We sell hand tools through hardware shops and farm suppliers, and our range has no small cutter for steel rod, nails, fence wire and light chain.
We want a low-priced, two-handed bolt cutter for home and farm use, 50,000 a year.

1. It cuts 4 mm steel rod of up to 800 MPa tensile strength, and 4.8 mm soft steel, placed deep in the jaws. Neither hand presses with more than 350 N at the middle of its grip.
2. The tips open at least 12 mm, to reach over chain.
3. Closed, it fits a tool tray 350 mm long and 110 mm wide. It weighs no more than 0.85 kg.
4. The edges close to within 0.2 mm over their whole length, so that thin wire parts cleanly, but they must not strike each other.
5. As the edges wear, the owner can bring the tips at least 1 mm closer with ordinary hand tools.
6. Each hand has at least 80 mm of grip. At least 25 mm stays free between the two grips when the work snaps and the handles close.
7. Users throw the handles wide open. It must stand 200 N outward on the end of each grip at full opening, without damage.
8. It lives in damp sheds and on fence lines, with a drop of oil now and then.
9. It hangs in the shop from a 5 mm display hook.
10. Factory cost: aim for 7 euros.
11. The maker is a hand-tool forge. We will pay for no more than five new sets of forging dies. Nobody files parts to fit at assembly, so any part must fit any other.

The designer's answer:

**What 4 mm of steel asks of two hands**

A 4 mm rod has 12.6 mm² of section. At 800 MPa that is 10 kN at the edges, taken as an upper figure. Soft 4.8 mm steel at 480 MPa needs 8.7 kN, so the hard rod governs.

A plain pair of levers on one pivot can't do it. In a 350 mm tool the hand sits about 280 mm behind the pivot and the rod 15 mm ahead of it. That gives 19 : 1, or more than 500 N per hand. I need two levers in series, the first of them a toggle, whose force rises as the edges close.

**Jaws, straps and a toggle**

Each jaw rocks on its own bolt, 14.5 mm from the centre line. Its tail bolt is 52.5 mm behind, so 10 kN at 15 mm needs 10 × 15 / 52.5 = 2.9 kN at the tail. The two handles meet at a centre bolt, which stands 4 mm behind the tail bolts when closed. Pressing the handles together forces the tails apart.

With the edges still 1.5 mm apart, the centre bolt is 10.7 mm behind the tail bolts. The hand force is then 2.86 kN × 10.7 / 153 mm = 200 N without friction. With friction I expect 235 to 300 N, depending on where the rod breaks.

Two straps, one on each face, hold the jaw bolts together against 10 + 2.9 = 12.9 kN. Each has 14 × 4.5 mm of steel beside its hole, so it carries 6.4 kN at 102 MPa. The straps reach 11 mm ahead of the bolts, so a 4 mm rod can lie 13 mm ahead at the deepest, and 15 mm is a fair working point.

**Keeping the jaws level**

Five pivots alone let one jaw run ahead of the other. Meshing teeth would cure that, but a jaw turned over would set tooth against tooth. The two jaws would then be two different parts to make and stock. Instead a 5.9 mm hardened roller stands in two facing half-round notches, shut in by the straps. The notch is symmetrical, so one jaw serves both sides.

**Closing to a hair without a file**

An error of 0.1 mm at a tail moves the tip by 0.06 mm, and edges wear. Two fixed heads would therefore need hand fitting, and could never be reset. I make one head a plain fork and give the other a link that swings on an M5 bolt. An M5 push screw drives the link outward, which brings the edges closer. An M4 lock screw pulls it back against the push screw.

The link swings out 5.1°. That moves the tail 3.1 mm and the tips 1.7 mm. Lugs on the two heads meet with the edges 0.02 mm apart, so the hands load the lugs and not the edges.

A link folded from strip would be cheaper, but its back would be no thicker than its 3.4 mm cheeks, about four threads for the push screw. That screw carries 2.86 × 34.5 / 22.5 = 4.4 kN. A forged link gives 5 mm of thread. It takes the fourth die set of the five allowed.

**How far it opens**

Opening ends where the eye of the link meets the boss of the fork. Each tail has then moved in 13 mm and each jaw has turned 14°. The tips stand 15.6 mm apart and the rear ends of the edges 5.8 mm, so a 4.8 mm rod goes right in.

This stop loads the lock screw hard. With 200 N at the very end of a grip, the eye takes 200 × 221 / 19.2 = 2.3 kN. Just over half of that acts across the link, and the levers about the link bolt turn it into 5.5 kN on the screw. An M4 screw of class 10.9 has a proof load of 7.3 kN, so I specify that class. The preload from tightening it against the push screw isn't in this sum, so a torque must be worked out that keeps the total below 7.3 kN.

The link bolt itself takes 4.7 kN in two sections. Its thread is 4 mm thick at the root, so it sees about 190 MPa in shear. A rivet of soft C10C with a 4 mm tail would yield at about 130 MPa. A bolt of class 8.8 bears 0.58 × 640 = 370 MPa. The link swings only when the edges are reset, so a plain threaded bolt will do as its pivot.

**Handles inside the tray and the weight**

Round bar handles as strong as a 16 × 2 mm tube would be 14 mm thick and bring the tool to about 0.87 kg. Tube keeps it at 0.74 kg. The tubes leave the heads splayed by 11°. Straight ones would make the tool 127 mm wide, so each bends back 7°, which gives 96 mm.

Each tube is pressed over an oval shank whose girth is 5% more than that of its bore, and its wall is swaged into notches there. The grips are 89 mm long. Hanging tabs on their outer sides would make the tool 120 mm wide, and on their inner sides would leave the fingers only 72 mm. So each tab stands behind the rear end of its grip. That makes the tool 14 mm longer, which the tray allows.

**Steel and process at 50,000 a year**

- **Jaws:** 42CrMo4, drop forged, 35 HRC in the body for toughness and 56 HRC at the edge. Forging asks for draft, shallow recesses and a parting at mid-thickness.
- **Heads and link:** C45, drop forged. Only the slots, bores and working faces are machined.
- **Straps:** C45 strip, pierced and blanked, then reamed, hardened and ground.
- **Pivot bolts:** 23MnB4, cold headed with rolled threads. The tail and centre bolts are one design. All five pivots have 7.9 mm shanks in 8 mm bores.
- **Roller:** 100Cr6, cropped, hardened and ground.
- **Grips:** TPE, injection moulded.
- **Bought:** M6 lock nuts, washers, the link bolt with its plain nut, and the two adjusting screws.

Each M6 lock nut is tightened against a shoulder on its bolt. That leaves 0.1 mm of end play, so the joints stay free. The link bolt has no shoulder, so its plain nut is run up only until it touches the link, and thread locker holds it there. Heads, link, tubes, link bolt and centre bolt are painted, the straps plated and the other bolts blackened.

**Order of assembly**

1. Press the strap bolts into the top strap. Add jaws, roller, lower strap, washers and nuts.
2. Press and swage the tubes onto the heads.
3. Slide the link over its head and put the link bolt through. Wet its thread with thread locker and run the nut up to the link.
4. Join the heads with the centre bolt and paint them as one.
5. Fit the two screws and the grips.
6. Slide the jaw tails into fork and link, and fit the tail bolts.
7. Set the gap, lock it, oil the pivots and make a test cut.

**Check against the brief**

1. Cutting force: estimated 235 to 300 N per hand against 350 N; to be tested.
2. Opening: met, 15.6 mm against 12 mm.
3. Size and mass: met, 321 × 96 mm in a tray of 350 × 110 mm, and 0.74 kg against 0.85 kg.
4. Closing: set to 0.02 mm. The strap bolts can lean in the lower strap, which may open the tips to about 0.1 mm. In an empty tool the pivots' play lets the edges touch lightly, but without the hands' force behind them. The brief allows no strike, so this stays open: closer pivot fits, or a stop between the jaws themselves, must keep the edges apart; to be tested.
5. Wear: met, 1.7 mm against 1 mm, with 7 and 8 mm spanners.
6. Hands: met, 89 mm of grip against 80 mm, all of it clear for the fingers; 43 mm free between the grips at the closest place, against 25 mm.
7. Forced opening: the link bolt holds by calculation, at 190 against 370 MPa. The lock screw isn't shown to hold until its torque is set. The web has only 1 mm of steel on each side of the M4 thread; to be tested. If it splits, the web must be made thicker and the link's slot wider.
8. Damp: the outside of every steel part is coated, except on jaws and roller. Those, the bores and the blackened fasteners rely on oil; to be tested.
9. Hook: met, 6.5 mm hole for a 5 mm hook.
10. Cost: not costed; forging, machining and bought parts must be priced against the 7 euros before release. One jaw for both sides, one bolt for three pivots, stock tube and the absence of a spring or latch serve it.
11. Tooling and fitting: met, four die sets against five, and a screw setting in place of filing.

Two trade-offs remain. The hands must open the tool again themselves. The force ratio at mid-edge is only about 53 : 1 where the last millimetre of closing begins, so hard work belongs deep in the jaws and the hands far out on the grips.

design.py (build123d, millimetres) builds the pieces and their assembly, and ends with product, the parts list, where each made piece names the folder of its shop programs. Its other words: bodies: what moves as one, the first standing still; joins: how the copies of a body hold; joints: a tree, each at 0 in the pose drawn; after: joints that move first; holds_by: the pair that keeps a setting, or hand, or load; stops: copies that meet at the end of a range; loops: pins that close a linkage; order: each copy with the way it comes from, and how far; show: about six seconds of the product at work; stands: false if it is held, hung or bolted down; set: formed after fitting; comes_out: pulls right out; along: threaded on before the wire is fixed; yearly: how many are made in a year; spec: the ratings, loads, sizes and flows of such a product.

FILE: design.py
"""Bolt cutter, 300 mm: two forged jaws between straps, closed by a toggle of two handles."""
from functools import cache
from math import acos, atan2, cos, degrees, hypot, radians, sin, tan

from build123d import *


# Linkage, closed. The origin lies between the strap bolts, and +y runs toward the grips.
PIVOT_X = 14.5
TAIL_X, TAIL_Y = 20, 52.5
TOGGLE = 4  # the centre bolt stands this far behind the tail bolts
CENTRE_Y = TAIL_Y + TOGGLE
PIVOT_D, PLAY = 8, 0.1  # bores of the five pivots
BEARS = PLAY / 2  # a bore lies so far off its pin, which bears as in a cut: the edges close with the play taken up
DRAFT = 6

# Jaw. Outlines are rows of arcs (x, y, radius), joined by tangents; a negative radius is a hollow.
JAW_T, JAW_STOCK, EYE_R = 6, 0.3, 6.8
JAW_BORES = [(PIVOT_X + BEARS, 0), (TAIL_X - BEARS, TAIL_Y)]
JAW = [(0.7, -27.3, 2.7), (-4.5, -1, 29), (26, 43.5, -3), (TAIL_X, TAIL_Y, EYE_R), (0.5, 12.5, -3), (0.7, 6.5, 2.7)]
TAIL_RECESS, TAIL_RECESS_DEPTH = [(10.5, 15.5, 1.5), (18.5, 15.5, 1.5), (17.8, 41, 1), (15.5, 41, 1)], 0.6
NOSE_RECESS, NOSE_RECESS_DEPTH = [(10.3, -24.5, 2), (14, -29, 2), (28, -16, 2), (12.3, -16, 2), (10.3, -18, 2)], 0.8
TIP_Y, EDGE_END, BEVEL = -30, -10, 30
EDGE_GAP, LAND, LIP = 0.02, 0.4, 1.4  # between the closed edges, their flat, and the edge as forged
APEX_X = (EDGE_GAP - LAND / tan(radians(BEVEL))) / 2
ROLLER_D, ROLLER_EDGE = 6, 0.3  # stands half in each jaw and keeps them in step
JAW_INSIDE = [(EDGE_GAP / 2, TIP_Y - 2), (EDGE_GAP / 2, EDGE_END), (0.5, -3), (0.5, 3), (3.2, 13)]  # relieved for rocking

# Straps and bolts. Threads are ISO metric coarse.
STRAP_L, STRAP_W, STRAP_T, STRAP_CORNER = 49.5, 22, 4.5, 1
STRAP_Z = (JAW_T + PLAY) / 2
THREAD, PITCH, HEX_AF, HEX_H = 6, 1, 10, 3.5
THREAD_BLANK = THREAD - 0.65 * PITCH
HEX_TOP, HEX_SLOPE = 0.45, 0.6  # radius of a hexagon's flat top by its width, and the slope of its chamfer
BUTTON_D, BUTTON_H, BUTTON_EDGE = 12.5, 2.5, 0.8
KNURL_D, KNURL_L = 8.2, 4  # keeps a strap bolt from turning in the top strap
STRAP_GRIP = 2 * (STRAP_Z + STRAP_T)
STRAP_BOLT_L, PIVOT_BOLT_L = 25, 21
SHOULDER_EDGE, UNDERCUT_D, UNDERCUT_L = 0.2, 4.4, 1  # each nut is tightened against its bolt's shoulder, so the pivot stays free
NUT_H, NUT_COLLAR, WASHER_T = 5.2, (9.4, 8, 1.8), 1.6  # ISO 7040 lock nuts, so that the pivots can't work loose

# Handle heads, from the centre bolt
HEAD_T, WEB_T, EAR_R, BOSS_R = 13, 6, 6.8, 7.3
PIN_L = HEAD_T + PLAY  # shoulder of the toggle's bolts
FORK_BORES = [(-BEARS, 0), (TAIL_X + BEARS, -TOGGLE)]
MOUTH_X, MOUTH_Y, MOUTH_R, SPLAY = 19, 41.5, 9.3, 11
SHANK_W, SHANK_H, SHANK_L = 14.8, 8.8, 23  # its girth is 5% over that of the tube's bore, so the tube grips all round
SHANK_LEAD, SHANK_TIP = 10, (11, 7)  # enters the round tube, and spreads it as it is pressed on
NOTCH_Y, NOTCH_R, NOTCH_DEPTH = (9, 17), 4, 0.6  # across each flat of the shank; the tube's wall is swaged into them
LUG_Y = 33.5
FORK = [(0, 0, EAR_R), (8.5, -9, -4.5), (TAIL_X, -TOGGLE, BOSS_R), (37.5, 6, -12), (22, 6.5, 3), (14, 8, 2.5), (5.5, 10.5, -4.5)]
SLOT_W, SLOT_DEPTH = 6.2, 8  # its floor lies parallel to the line of the two bolts
SLOT = Rot(Z=-degrees(atan2(TOGGLE, TAIL_X))) * Pos(Y=SLOT_DEPTH)
FIXED_NECK = [(18.5, 5, 7), (MOUTH_X + 0.5, MOUTH_Y, MOUTH_R), (-1, 24, -14.5)]
FIXED_WEB = [(13, 8, 3), (13.5, 40, 2), (5.5, 42.5, -5), (2.2, LUG_Y, 3), (7.5, 26, -3.8)]
PANEL = [(0, 12, 3), (14.5, 14, 4), (17.5, 33.5, 3), (0, 37, 3)]
LEDGE, LEDGE_Z = [(26.5, 13, 3), (34, 13, 3), (34, 30, 3), (28.5, 31, 3)], 3.5
PUSH_SEAT, LOCK_SEAT, WEB_CORNER = -21.5, -24.2, 3  # the web's edge steps out under the link
WEB_RELIEF = [(x - WEB_CORNER, y) for x, y in ((PUSH_SEAT, 0), (PUSH_SEAT, 11), (LOCK_SEAT, 20), (LOCK_SEAT, 34.5))]
EAR_STOCK, EAR_FACE_R = 1, 7.2
ARM = [(0, 0, EAR_R), (4.5, 12, -4.5), (-5.5, 20, 5.5), (0.5, 27.5, -3), (-2.2, LUG_Y, 3), (-12, 39.5, 2.5), (-21, 33, 3), (-20.5, 6, 2), (-13.5, 2, -2), (-1.5, 1.8, 8.7)]
ARM_NECK = [(-10, 10.5, 6), (-10, 29, 6), (-MOUTH_X, MOUTH_Y, MOUTH_R), (-36.5, 29, -11), (-19.5, 21, 6), (-17, 10.5, 6)]
FLANGE = [(-2.5, 0, 3), (10, 0, 3), (10, 45, 3), (-2.5, 45, 3)]  # sunk beside the rib

# Adjusting link, from the left tail bolt. It is forged, with the thickness and the slot of the fork.
LINK_L, LINK_R, LINK_BACK = 34.5, 7, 8
CHEEK = [(0, 0, BOSS_R), (0, LINK_L, LINK_R)]
SPINE, SPINE_T = [(-2.6, 13, 7), (-2.6, 28, 7)], 10  # faced for the two screws
CROWN_R, CROWN_ANGLE, CROWN_HOLLOW = 10, 20, 5  # the lock washer rocks on this crown, and so stays square to its screw at any setting
LINK_FLOOR, FLOOR_R = [(-12, 7), (-3, 7), (-3, 15), (-5.3, 26), (-5.3, 45)], 31.5  # of the slot: 5 mm of thread for the push screw
BED_FRONT, BED_REAR = 9, 7.6  # room on the head, for the link to swing
LINK_BED = [(0, 0, BED_FRONT), (0, LINK_L, BED_REAR), (-20, LINK_L, BED_REAR), (-20, 0, BED_FRONT)]
PUSH_Y, PUSH_D, PUSH_PITCH, PUSH_L = 12, 5, 0.8, 12
LOCK_Y, LOCK_D, LOCK_PITCH, LOCK_WASHER_D, LOCK_WASHER_T = 27, 4, 0.7, 12, 1.6
LOCK_L, LOCK_HOLE, LOCK_DEPTH = 12, 5.5, 11
ADJUST_IN, ADJUST_OUT, PUSH_TURN, SLACK = -3.2, 5.1, 825, 720  # degrees of the link, of the push screw, and to slacken a screw
LINK_BOLT_D, LINK_BOLT_L = 5, 20  # the link swings on it; class 8.8 stands the handles being thrown open
LINK_NUT_H = 4.7  # ISO 4032, run up to the link without squeezing its slot, and held by thread locker

# Tube and grip
TUBE_D = 16
TUBE_WALL = 2
TUBE_FRONT, TUBE_BEND, TUBE_BEND_R, TUBE_REAR = 42, 7, 120, 121
GRIP_L = 89
GRIP_END, GRIP_BORE = 2, 15.2  # stretched over the tube
GRIP_SWELL = [(9.5, 0), (10.7, 24), (10.2, 52), (10.8, GRIP_L)]  # radius, length
GROOVES, GROOVE_FROM, GROOVE_PITCH, GROOVE_R, GROOVE_DEPTH = 11, 6.5, 7.7, 2.5, 0.6
TAB_R, TAB_T, TAB_HOLE = 7.5, 3, 6.5
TAB_Y = GRIP_L + TAB_R  # behind the grip, so that its whole length is free for the fingers
TAB = [(0, TAB_Y, TAB_R), (-6, GRIP_L - 4, 2), (6, GRIP_L - 4, 2)]  # runs into the end of the grip

# Wide open, the eye of the link meets the boss of the fork, and pulls on the lock screw
OPEN_X = BOSS_R - SLOT_W / 2 * tan(radians(DRAFT))
OPEN = round(2 * degrees(acos(OPEN_X / hypot(TAIL_X, TOGGLE)) - atan2(TOGGLE, TAIL_X)), 1)

STANDING = (Align.CENTER, Align.CENTER, Align.MIN)
HANGING = (Align.CENTER, Align.CENTER, Align.MAX)
OVER = Rot(Y=180)


def outline(arcs):
    """The face inside a row of arcs and their common tangents, counter-clockwise."""
    with BuildSketch() as sketch:
        with BuildLine():
            lines = []
            for (x0, y0, r0), (x1, y1, r1) in zip(arcs, arcs[1:] + arcs[:1]):
                a = atan2(y1 - y0, x1 - x0) - acos((r0 - r1) / hypot(x1 - x0, y1 - y0))
                lines.append(Line((x0 + r0 * cos(a), y0 + r0 * sin(a)), (x1 + r1 * cos(a), y1 + r1 * sin(a))))
            for before, after in zip(lines, lines[1:] + lines[:1]):
                TangentArc(before @ 1, after @ 0, tangent=before % 1)
        make_face()
    return sketch.face()


def pad(arcs, height, edge):
    """What one forging die forms above the parting: drafted sides and a rounded top edge."""
    with BuildPart() as part:
        extrude(outline(arcs), height, dir=(0, 0, 1))
        draft(part.faces().filter_by(Axis.Z, reverse=True), Plane.XY, DRAFT)
        fillet(part.edges().group_by(Axis.Z)[-1], edge)
    return part.part


def recess(arcs, floor, slope, corner):
    """The room of a forged recess: sloping walls and a rounded floor."""
    with BuildPart() as part:
        extrude(outline(arcs), 5, dir=(0, 0, 1))
        draft(part.faces().filter_by(Axis.Z, reverse=True), Plane.XY, -slope)
        fillet(part.edges().group_by(Axis.Z)[0], corner)
    return Pos(Z=floor) * part.part


def turned(profile):
    """A round piece about z, from its (radius, z) corners."""
    with BuildPart() as part:
        with BuildSketch(Plane.XZ):
            Polygon(*profile, align=None)
        revolve(axis=Axis.Z)
    return part.part


def bevel(stock, floor):
    """The section of the room over a bevel, at the rear end of the edge."""
    foot = APEX_X + (floor - stock) / tan(radians(BEVEL))
    with BuildSketch(Plane.XZ.offset(-EDGE_END)) as wedge:
        Polygon((-3, floor), (foot, floor), (foot + JAW_T / tan(radians(BEVEL)), floor + JAW_T), (-3, floor + JAW_T), align=None)
    return wedge.sketch


@cache
def jaw_forging():
    with BuildPart() as jaw:
        add(pad(JAW, JAW_T / 2 + JAW_STOCK, edge=1.5))
        add(recess(TAIL_RECESS, JAW_T / 2 - TAIL_RECESS_DEPTH, slope=35, corner=0.8), mode=Mode.SUBTRACT)
        add(recess(NOSE_RECESS, JAW_T / 2 - NOSE_RECESS_DEPTH, slope=45, corner=1.5), mode=Mode.SUBTRACT)
        extrude(bevel(JAW_STOCK, LIP / 2), EDGE_END - TIP_Y + 2, dir=(0, -1, 0), mode=Mode.SUBTRACT)
        revolve(bevel(JAW_STOCK, LIP / 2), Axis((-3, EDGE_END, 0), (0, 0, 1)), 90, mode=Mode.SUBTRACT)  # run-out under the strap
        mirror(about=Plane.XY)
    return jaw.part


def make_jaw():
    with BuildPart() as jaw:
        add(jaw_forging())
        split(bisect_by=Plane.XY.offset(JAW_T / 2), keep=Keep.BOTTOM)
        split(bisect_by=Plane.XY.offset(-JAW_T / 2))
        with BuildSketch():
            Polygon(*JAW_INSIDE, (-5, JAW_INSIDE[-1][1]), (-5, JAW_INSIDE[0][1]), align=None)
            Circle(ROLLER_D / 2)
        extrude(amount=JAW_T, both=True, mode=Mode.SUBTRACT)
        with BuildPart(mode=Mode.SUBTRACT):  # ground bevels
            extrude(bevel(0, 0), EDGE_END - TIP_Y + 2, dir=(0, -1, 0))
            mirror(about=Plane.XY)
        with Locations(*JAW_BORES):
            Hole(PIVOT_D / 2)
    return jaw.part


def make_strap():
    with BuildPart() as strap:
        with BuildSketch() as plate:
            Circle(STRAP_L / 2)
            Rectangle(2 * STRAP_L, STRAP_W, mode=Mode.INTERSECT)
            fillet(plate.vertices(), STRAP_CORNER)
        extrude(amount=STRAP_T)
        with GridLocations(2 * PIVOT_X, 0, 2, 1):
            Hole(PIVOT_D / 2)
    return strap.part


def make_roller():
    with BuildPart() as roller:
        Cylinder((ROLLER_D - PLAY) / 2, JAW_T - PLAY)
        chamfer(roller.edges().filter_by(GeomType.CIRCLE), ROLLER_EDGE)
    return roller.part


def mouth(side):
    """Where a tube meets its head; +y runs along the tube."""
    return Location((side * MOUTH_X, MOUTH_Y, 0), (0, 0, -side * SPLAY))


def seat():
    """The notched oval on which a tube sits."""
    with BuildPart() as part:
        with BuildSketch(Plane.XZ.offset(-SHANK_L)):
            SlotOverall(SHANK_W, SHANK_H)
        extrude(amount=SHANK_L + 2)
        with Locations(*[(0, y, side * (SHANK_H / 2 + NOTCH_R - NOTCH_DEPTH)) for y in NOTCH_Y for side in (1, -1)]):
            Cylinder(NOTCH_R, SHANK_W, rotation=(0, 90, 0), mode=Mode.SUBTRACT)
    return part.part


def neck(arcs, side):
    """The upper half of a head's neck, with the shoulder and the shank for the tube."""
    with BuildPart() as shank:
        for y, size in ((SHANK_L, (SHANK_W, SHANK_H)), (SHANK_L + SHANK_LEAD, SHANK_TIP)):
            with BuildSketch(Plane.XZ.offset(-y)):
                SlotOverall(*size)
        loft(ruled=True)
        add(seat())
        split(bisect_by=Plane.XY)
        split(bisect_by=Plane.XZ.offset(-SHANK_L - SHANK_LEAD).rotated((DRAFT, 0, 0)))
    with BuildPart() as part:
        add(pad(arcs, HEAD_T / 2, edge=4.5))
        split(bisect_by=Plane(mouth(side) * Rot(X=90 + DRAFT)))
        add(mouth(side) * shank.part)
    return part.part


def rim(builder):
    """The upper edge of the recess that was cut last."""
    return builder.edges(Select.NEW).filter_by(lambda edge: edge.bounding_box().max.Z > HEAD_T / 2 - 0.5)


@cache
def fixed_head_forging():
    with BuildPart() as head:
        add(neck(FIXED_NECK, 1))
        add(recess(LEDGE, LEDGE_Z, slope=20, corner=1.5), mode=Mode.SUBTRACT)
        fillet(rim(head), 1)
        add(pad(FORK, HEAD_T / 2, edge=1.2))
        add(pad(FIXED_WEB, WEB_T / 2, edge=1.8))
        add(recess(PANEL, WEB_T / 2, slope=20, corner=2), mode=Mode.SUBTRACT)
        fillet(rim(head), 0.6)
        mirror(about=Plane.XY)
    return head.part


def make_fixed_head():
    with BuildPart() as head:
        add(fixed_head_forging())
        with Locations(SLOT):
            Box(80, 30, SLOT_W, align=(Align.CENTER, Align.MAX, Align.CENTER), mode=Mode.SUBTRACT)
        with Locations((-5, LUG_Y)):  # face of the stop lug
            Box(10, 12, HEAD_T, mode=Mode.SUBTRACT)
        with Locations(*FORK_BORES):
            Hole(PIVOT_D / 2)
    return head.part


@cache
def adjusting_head_forging():
    with BuildPart() as head:
        add(neck(ARM_NECK, -1))
        add(recess(FLANGE, WEB_T / 2, slope=38, corner=2), mode=Mode.SUBTRACT)
        fillet(head.edges(Select.NEW), 1.5)
        add(pad(ARM, WEB_T / 2, edge=1.2))
        with BuildPart() as ear:
            Cone(EAR_R, EAR_R - (WEB_T / 2 + EAR_STOCK) * tan(radians(DRAFT)), WEB_T / 2 + EAR_STOCK, align=STANDING)
            fillet(ear.edges().sort_by(Axis.Z)[-1], 1.2)
        mirror(about=Plane.XY)
    return head.part


def make_adjusting_head():
    with BuildPart() as head:
        add(adjusting_head_forging())
        with Locations((5, LUG_Y)):  # face of the stop lug
            Box(10, 12, HEAD_T, mode=Mode.SUBTRACT)
        with BuildPart(mode=Mode.SUBTRACT):  # faces of the ear and under the link
            with BuildSketch(Plane.XY.offset(WEB_T / 2)):
                Circle(EAR_FACE_R)
                add(Pos(-TAIL_X, -TOGGLE) * outline(LINK_BED))
            extrude(amount=HEAD_T)
            mirror(about=Plane.XY)
        with BuildSketch():
            with BuildLine():
                Polyline(*WEB_RELIEF)
                offset(amount=WEB_CORNER)
            make_face()
        extrude(amount=HEAD_T, both=True, mode=Mode.SUBTRACT)
        with Locations((BEARS, 0)):
            Hole(PIVOT_D / 2)
        with Locations((BEARS - TAIL_X, LINK_L - TOGGLE)):
            Hole((LINK_BOLT_D + PLAY) / 2)
        with Locations(Location((LOCK_SEAT, LOCK_Y - TOGGLE, 0), (0, -90, 0))):
            Hole(LOCK_D / 2, LOCK_DEPTH)
    return head.part


@cache
def link_forging():
    with BuildPart() as link:
        add(pad(CHEEK, HEAD_T / 2, edge=1))
        add(pad(SPINE, SPINE_T / 2, edge=2))
        mirror(about=Plane.XY)
    return link.part


def make_link():
    with BuildPart() as link:
        add(link_forging())
        split(bisect_by=Plane.YZ.offset(-LINK_BACK))
        with BuildSketch():
            with BuildLine(mode=Mode.PRIVATE) as crown:
                CenterArc((CROWN_R - LINK_BACK, LOCK_Y), CROWN_R + CROWN_HOLLOW, 180 - CROWN_ANGLE, 2 * CROWN_ANGLE)
            SlotArc(crown.edge(), 2 * CROWN_HOLLOW)
        extrude(amount=HEAD_T, both=True, mode=Mode.SUBTRACT)
        with BuildSketch() as slot:
            Polygon((-12, -10), (10, -10), (10, 45), *reversed(LINK_FLOOR), align=None)
            fillet(slot.vertices().sort_by_distance(LINK_FLOOR[3])[0], FLOOR_R)
        extrude(amount=SLOT_W / 2, both=True, mode=Mode.SUBTRACT)
        with Locations((-BEARS, 0)):
            Hole(PIVOT_D / 2)
        with Locations((0, LINK_L)):
            Hole((LINK_BOLT_D + PLAY) / 2)
        for y, d in ((PUSH_Y, PUSH_D), (LOCK_Y, LOCK_HOLE)):
            with Locations(Location((-LINK_BACK, y, 0), (0, -90, 0))):
                Hole(d / 2, LINK_BACK)
    return link.part


def hexagon(af, height):
    """A hexagon head with a chamfered top."""
    with BuildPart() as part:
        with BuildSketch():
            RegularPolygon(af / 2, 6, major_radius=False)
        extrude(amount=height)
        crown = [(af, height - HEX_SLOPE * af * (1 - HEX_TOP)), (af * HEX_TOP, height), (0, height)]
        add(turned([(0, -af), (af, -af), *crown]), mode=Mode.INTERSECT)
    return part.part


def shank(plain, length):
    """A pivot's shank under its head: the plain bearing with its shoulder, an undercut, then the M6 thread."""
    r = (PIVOT_D - PLAY) / 2
    thread = [(0, -length), (THREAD / 2 - 0.6, -length), (THREAD / 2, 0.6 - length), (THREAD / 2, -plain - UNDERCUT_L)]
    undercut = [(UNDERCUT_D / 2, -plain - UNDERCUT_L), (UNDERCUT_D / 2, -plain)]
    return turned([*thread, *undercut, (r - SHOULDER_EDGE, -plain), (r, SHOULDER_EDGE - plain), (r, 0), (0, 0)])


def make_pivot_bolt():
    with BuildPart() as bolt:
        add(hexagon(HEX_AF, HEX_H))
        add(shank(PIN_L, PIVOT_BOLT_L))
    return bolt.part


def make_strap_bolt():
    with BuildPart() as bolt:
        Cylinder(BUTTON_D / 2, BUTTON_H, align=STANDING)
        fillet(bolt.edges().sort_by(Axis.Z)[-1], BUTTON_EDGE)
        Cylinder(KNURL_D / 2, KNURL_L, align=HANGING)
        add(shank(STRAP_GRIP, STRAP_BOLT_L))
    return bolt.part


def tube_path():
    """The tube's centre line from the start of its bend."""
    with BuildLine() as path:
        bend = JernArc((0, TUBE_FRONT), (0, 1), TUBE_BEND_R, TUBE_BEND)
        PolarLine(bend @ 1, TUBE_REAR, 90 + TUBE_BEND)
    return path.wire()


def make_tube():
    with BuildPart() as tube:
        with BuildSketch(Plane.XZ):
            SlotOverall(SHANK_W + 2 * TUBE_WALL, SHANK_H + 2 * TUBE_WALL)
        extrude(amount=-SHANK_L)
        add(seat(), mode=Mode.SUBTRACT)
        for wall, mode in ((TUBE_WALL, Mode.ADD), (0, Mode.SUBTRACT)):
            with BuildSketch(Plane.XZ.offset(-TUBE_FRONT)) as ring:
                Circle(TUBE_D / 2 - TUBE_WALL + wall)
            sweep(ring.sketch, tube_path(), mode=mode)
            with BuildSketch(Plane.XZ.offset(-SHANK_L)) as oval:
                SlotOverall(SHANK_W + 2 * wall, SHANK_H + 2 * wall)
            loft([oval.sketch, ring.sketch], mode=mode)
    return tube.part


def make_grip():
    with BuildPart() as grip:
        with BuildSketch() as wall:
            with BuildLine():
                swell = Spline(*GRIP_SWELL)
                Polyline(swell @ 1, (0, GRIP_L), (0, 0), swell @ 0)
            make_face()
            places = [swell @ ((GROOVE_FROM + k * GROOVE_PITCH) / GRIP_L) for k in range(GROOVES)]
            with Locations(*[at + (GROOVE_R - GROOVE_DEPTH, 0) for at in places]):
                Circle(GROOVE_R, mode=Mode.SUBTRACT)
            fillet(wall.vertices().filter_by_position(Axis.Y, 1, GRIP_L - 1), GROOVE_R)
            for end in (0, -1):
                fillet(wall.vertices().group_by(Axis.Y)[end].sort_by(Axis.X)[-1], 1.2)
        revolve(axis=Axis.Y)
        with BuildPart() as tab:
            with BuildSketch():
                add(outline(TAB))
                with Locations((0, TAB_Y)):
                    Circle(TAB_HOLE / 2, mode=Mode.SUBTRACT)
            extrude(amount=TAB_T / 2, both=True)
            fillet(tab.edges().filter_by(Plane.XY), 1)
        with BuildSketch(Plane.XZ):
            Circle(GRIP_BORE / 2)
        extrude(amount=GRIP_END - GRIP_L, mode=Mode.SUBTRACT)
    return grip.part


def make_nut(d, af, height, collar=None):  # ISO 4032, or ISO 7040 with a collar
    with BuildPart() as nut:
        with Locations((0, 0, height / 2)):
            add(hexagon(af, height / 2))
        mirror(about=Plane.XY.offset(height / 2))
        if collar:
            foot, top, rise = collar
            with Locations((0, 0, height)):
                Cone(foot / 2, top / 2, rise, align=STANDING)
        Hole(d / 2)
    return nut.part


def make_screw(d, length, af, height):  # ISO 4017
    with BuildPart() as screw:
        add(hexagon(af, height))
        Cylinder(d / 2, length, align=HANGING)
        chamfer(screw.edges().sort_by(Axis.Z)[0], 0.6)
    return screw.part


def make_washer(bore, outside, thickness):  # ISO 7089 or DIN 7349
    with BuildPart() as washer:
        Cylinder(outside / 2, thickness, align=STANDING)
        Hole(bore / 2)
    return washer.part


MID_Z = STRAP_BOLT_L - STRAP_GRIP / 2
MID = Pos(Z=MID_Z)
HEADS = MID * Pos(Y=CENTRE_Y)
LINK = MID * Pos(-TAIL_X, TAIL_Y)
TUBES = [HEADS * mouth(1), HEADS * mouth(-1) * OVER]
GRIP = Pos(tube_path() @ 1) * Rot(Z=TUBE_BEND) * Pos(Y=GRIP_END - GRIP_L)

if __name__ == "__main__":
    jaw, strap, strap_bolt, bolt, tube, grip = make_jaw(), make_strap(), make_strap_bolt(), make_pivot_bolt(), make_tube(), make_grip()
    nut, washer = OVER * make_nut(THREAD, HEX_AF, NUT_H, NUT_COLLAR), make_washer(6.4, 12, WASHER_T)
    pivots = [MID * Pos(x, 0) for x in (PIVOT_X, -PIVOT_X)]
    assembly = Compound(children=[
        MID * jaw,  # Jaw-1
        MID * OVER * jaw,  # Jaw-2
        MID * make_roller(),  # Roller-1
        MID * Pos(Z=STRAP_Z) * strap,  # Strap-1
        MID * Pos(Z=-STRAP_Z - STRAP_T) * strap,  # Strap-2
        *[at * Pos(Z=STRAP_GRIP / 2) * strap_bolt for at in pivots],  # Strap bolt
        *[at * Pos(Z=-STRAP_GRIP / 2 - WASHER_T) * washer for at in pivots],  # Strap washer
        *[at * Pos(Z=-STRAP_GRIP / 2 - WASHER_T) * nut for at in pivots],  # Strap nut
        HEADS * make_fixed_head(),  # Fixed head-1
        HEADS * make_adjusting_head(),  # Adjusting head-1
        HEADS * Pos(Z=HEAD_T / 2) * Rot(Z=30) * bolt,  # Centre bolt-1
        HEADS * Pos(Z=HEAD_T / 2 - PIN_L) * nut,  # Centre nut-1
        MID * Pos(TAIL_X, TAIL_Y, HEAD_T / 2) * Rot(Z=40) * bolt,  # Tail bolt-1
        MID * Pos(TAIL_X, TAIL_Y, HEAD_T / 2 - PIN_L) * Rot(Z=40) * nut,  # Tail nut-1
        LINK * make_link(),  # Link-1
        LINK * Pos(Z=HEAD_T / 2) * bolt,  # Tail bolt-2
        LINK * Pos(Z=HEAD_T / 2 - PIN_L) * nut,  # Tail nut-2
        LINK * Pos(0, LINK_L, HEAD_T / 2) * make_screw(LINK_BOLT_D, LINK_BOLT_L, 8, 3.5),  # Link bolt-1
        LINK * Pos(0, LINK_L, -HEAD_T / 2) * OVER * make_nut(LINK_BOLT_D, 8, LINK_NUT_H),  # Link nut-1
        LINK * Pos(TAIL_X + PUSH_SEAT - PUSH_L, PUSH_Y) * Rot(Y=-90) * make_screw(PUSH_D, PUSH_L, 8, 3.5),  # Push screw-1
        LINK * Pos(-LINK_BACK - LOCK_WASHER_T, LOCK_Y) * Rot(Y=-90) * make_screw(LOCK_D, LOCK_L, 7, 2.8),  # Lock screw-1
        LINK * Pos(-LINK_BACK, LOCK_Y) * Rot(Y=-90) * make_washer(4.3, LOCK_WASHER_D, LOCK_WASHER_T),  # Lock washer-1
        *[at * tube for at in TUBES],  # Tube
        *[at * GRIP * grip for at in TUBES],  # Grip
    ])


def along(angle):
    """The direction of a handle that splays by the angle."""
    return [sin(radians(angle)), cos(radians(angle)), 0]


ORANGE, BLACK = "#ff7422 paint", "blackened steel"
M6 = [{"male": True, "d": THREAD, "pitch": PITCH, "from": [0, 0, -PIN_L - UNDERCUT_L], "to": [0, 0, -PIVOT_BOLT_L]}]
UP, DOWN, LEFT = [0, 0, 1], [0, 0, -1], [-1, 0, 0]
product = {
    "name": "Bolt cutter, 300 mm",
    "yearly": 50000,
    "pieces": {
        "Jaw": {"folder": "jaw", "material": "alloy steel 42CrMo4", "finish": "steel"},
        "Roller": {"folder": "roller", "material": "bearing steel 100Cr6", "finish": "steel"},
        "Strap": {"folder": "strap", "material": "steel C45", "finish": "zinc steel"},
        "Strap bolt": {"folder": "strap_bolt", "material": "bolt steel 23MnB4", "finish": BLACK},
        "Tail bolt": {"folder": "pivot_bolt", "material": "bolt steel 23MnB4", "finish": BLACK, "threads": M6},
        "Centre bolt": {"folder": "pivot_bolt", "material": "bolt steel 23MnB4", "finish": ORANGE, "threads": M6},
        "Fixed head": {"folder": "fixed_head", "material": "steel C45", "finish": ORANGE},
        "Adjusting head": {"folder": "adjusting_head", "material": "steel C45", "finish": ORANGE},
        "Link": {"folder": "link", "material": "steel C45", "finish": ORANGE},
        "Tube": {"folder": "tube", "material": "mild steel S235", "finish": ORANGE, "set": True},
        "Grip": {"folder": "grip", "material": "TPE", "finish": "black rubber"},
        "Strap washer": {"bought": "ISO7089 M6", "finish": BLACK},
        "Strap nut": {"bought": "ISO7040 M6", "finish": BLACK},
        "Tail nut": {"bought": "ISO7040 M6", "finish": BLACK},
        "Centre nut": {"bought": "ISO7040 M6", "finish": ORANGE},
        "Link bolt": {"bought": "ISO4017 M5x20 8.8", "finish": ORANGE},
        "Link nut": {"bought": "ISO4032 M5", "finish": ORANGE},
        "Push screw": {"bought": "ISO4017 M5x12 10.9", "finish": BLACK},
        "Lock screw": {"bought": "ISO4017 M4x12 10.9", "finish": BLACK},
        "Lock washer": {"bought": "heavy washer M4, DIN 7349, 4.3 x 12 x 1.6", "material": "steel", "grams": 1.2, "finish": BLACK},
    },
    "bodies": {
        "straps": ["Strap-1", "Strap-2", "Strap bolt-1", "Strap bolt-2", "Strap washer-1", "Strap washer-2", "Strap nut-1", "Strap nut-2"],
        "right jaw": ["Jaw-1"],
        "left jaw": ["Jaw-2"],
        "roller": ["Roller-1"],
        "fixed handle": ["Fixed head-1", "Tube-1", "Grip-1", "Centre bolt-1", "Centre nut-1", "Tail bolt-1", "Tail nut-1"],
        "adjusting handle": ["Adjusting head-1", "Tube-2", "Grip-2"],
        "link": ["Link-1", "Link bolt-1", "Link nut-1", "Tail bolt-2", "Tail nut-2"],
        "push screw": ["Push screw-1"],
        "lock screw": ["Lock screw-1", "Lock washer-1"],  # the washer is loose once the screw is slack
    },
    "joins": [
        ["Strap bolt-1", "Strap-1", "press"], ["Strap bolt-2", "Strap-1", "press"],
        ["Tube-1", "Fixed head-1", "crimp"], ["Tube-2", "Adjusting head-1", "crimp"],
        ["Grip-1", "Tube-1", "press"], ["Grip-2", "Tube-2", "press"],
    ],
    "joints": [
        {"name": "right jaw", "type": "hinge", "on": "straps", "moves": "right jaw", "at": [PIVOT_X, 0, MID_Z], "axis": [0, 0, 1]},
        {"name": "left jaw", "type": "hinge", "on": "straps", "moves": "left jaw", "at": [-PIVOT_X, 0, MID_Z], "axis": [0, 0, -1]},
        # the roller lies free in the two notches, and the straps only keep it in
        {"name": "roller", "type": "slide", "on": "straps", "moves": "roller", "at": [0, 0, MID_Z], "axis": [0, -1, 0]},
        {"name": "tail", "type": "hinge", "on": "right jaw", "moves": "fixed handle", "at": [TAIL_X, TAIL_Y, MID_Z], "axis": [0, 0, -1]},
        {"name": "open", "type": "hinge", "on": "fixed handle", "moves": "adjusting handle", "at": [0, CENTRE_Y, MID_Z], "axis": [0, 0, 1], "range": [0, OPEN], "after": {"adjust": 0}, "holds_by": "hand"},
        {"name": "lock screw", "type": "screw", "on": "adjusting handle", "moves": "lock screw", "at": [LOCK_SEAT, TAIL_Y + LOCK_Y, MID_Z], "axis": LEFT, "pitch": LOCK_PITCH, "range": [0, 3600], "comes_out": True},
        {"name": "adjust", "type": "hinge", "on": "adjusting handle", "moves": "link", "at": [-TAIL_X, TAIL_Y + LINK_L, MID_Z], "axis": [0, 0, -1], "range": [ADJUST_IN, ADJUST_OUT], "after": {"lock screw": SLACK, "push screw": -SLACK, "open": 40}, "holds_by": ["Lock washer-1", "Link-1"]},
        {"name": "push screw", "type": "screw", "on": "link", "moves": "push screw", "at": [PUSH_SEAT, TAIL_Y + PUSH_Y, MID_Z], "axis": [1, 0, 0], "pitch": PUSH_PITCH, "range": [-3000, PUSH_TURN], "after": {"lock screw": SLACK, "open": 40, "adjust": ADJUST_OUT}, "comes_out": True},
    ],
    "loops": [  # the left tail bolt, and the roller in its two notches
        {"between": ["link", "left jaw"], "at": [-TAIL_X, TAIL_Y, MID_Z], "axis": [0, 0, 1]},
        {"between": ["right jaw", "roller"], "type": "slot", "at": [0, 0, MID_Z], "axis": [0, 0, 1], "along": [1, 0, 0]},
        {"between": ["left jaw", "roller"], "type": "slot", "at": [0, 0, MID_Z], "axis": [0, 0, 1], "along": [1, 0, 0]},
    ],
    "stands": False,  # held in both hands
    "spec": {
        "size": [None, 322, None],
        "grams": 740,
        "work": [{"drive": "open", "by": "arm", "out": "right jaw", "travel": 14, "newtons": 10000 * 15}],  # 4 mm medium-hard or 4.8 mm soft steel, 15 mm ahead of the strap bolts
        "loads": [{"joint": "open", "newtons": 250}],  # makes the rated cut with the hands at the ends of the grips
    },
    "stops": [
        {"joint": "open", "at": 0, "between": ["Fixed head-1", "Adjusting head-1"]},
        {"joint": "open", "at": OPEN, "between": ["Link-1", "Fixed head-1"]},
        {"joint": "adjust", "at": ADJUST_IN, "between": ["Link-1", "Adjusting head-1"]},
        {"joint": "adjust", "at": ADJUST_OUT, "between": ["Link-1", "Lock screw-1"]},
        {"joint": "push screw", "at": PUSH_TURN, "between": ["Push screw-1", "Adjusting head-1"]},
    ],
    "order": [
        {"put": ["Strap-1"]},
        {"put": ["Strap bolt-1", "Strap bolt-2"], "from": UP, "travel": 30},
        {"put": ["Jaw-1"], "from": DOWN, "travel": 25},
        {"put": ["Jaw-2"], "from": DOWN, "travel": 25},
        {"put": ["Roller-1"], "from": DOWN, "travel": 25},
        {"put": ["Strap-2"], "from": DOWN, "travel": 20},
        {"put": ["Strap washer-1", "Strap washer-2"], "from": DOWN, "travel": 15},
        {"put": ["Strap nut-1", "Strap nut-2"], "from": DOWN, "travel": 15},
        {"group": "fixed handle", "steps": [
            {"put": ["Fixed head-1"]},
            {"put": ["Tube-1"], "from": along(SPLAY), "travel": 40},
        ]},
        {"group": "handles", "steps": [
            {"put": ["Adjusting head-1"]},
            {"put": ["Tube-2"], "from": along(-SPLAY), "travel": 40},
            {"put": ["Link-1"], "from": LEFT, "travel": 30},
            {"put": ["Link bolt-1"], "from": UP, "travel": 25},
            {"put": ["Link nut-1"], "from": DOWN, "travel": 15},
            {"put": ["@fixed handle"], "from": [1, 0, 0], "travel": 30},
            {"put": ["Centre bolt-1"], "from": UP, "travel": 25},
            {"put": ["Centre nut-1"], "from": DOWN, "travel": 15},
            {"put": ["Push screw-1"], "from": LEFT, "travel": 15},
            {"put": ["Lock washer-1"], "from": LEFT, "travel": 15},
            {"put": ["Lock screw-1"], "from": LEFT, "travel": 15},
            {"put": ["Grip-1"], "from": along(SPLAY - TUBE_BEND), "travel": 100},
            {"put": ["Grip-2"], "from": along(TUBE_BEND - SPLAY), "travel": 100},
        ]},
        {"put": ["@handles"], "from": [0, 1, 0], "travel": 30},
        {"put": ["Tail bolt-1", "Tail bolt-2"], "from": UP, "travel": 25},
        {"put": ["Tail nut-1", "Tail nut-2"], "from": DOWN, "travel": 15},  # then the gap is set and locked
    ],
    "show": [
        {"move": {"open": OPEN, "adjust": 0}, "seconds": 1.4},
        {"move": {"open": 0, "adjust": 0}, "seconds": 1.4},
        {"move": {"open": 60, "adjust": 0}, "seconds": 0.7},
        {"move": {"lock screw": SLACK, "open": 60, "adjust": 0}, "seconds": 0.4},
        {"move": {"adjust": ADJUST_OUT, "push screw": PUSH_TURN, "open": 60}, "seconds": 0.5},
        {"move": {"adjust": 0, "push screw": 0, "open": 60}, "seconds": 0.5},
        {"move": {"lock screw": 0, "open": 60, "adjust": 0}, "seconds": 0.4},
        {"move": {"open": 0, "adjust": 0}, "seconds": 0.9},
    ],
}
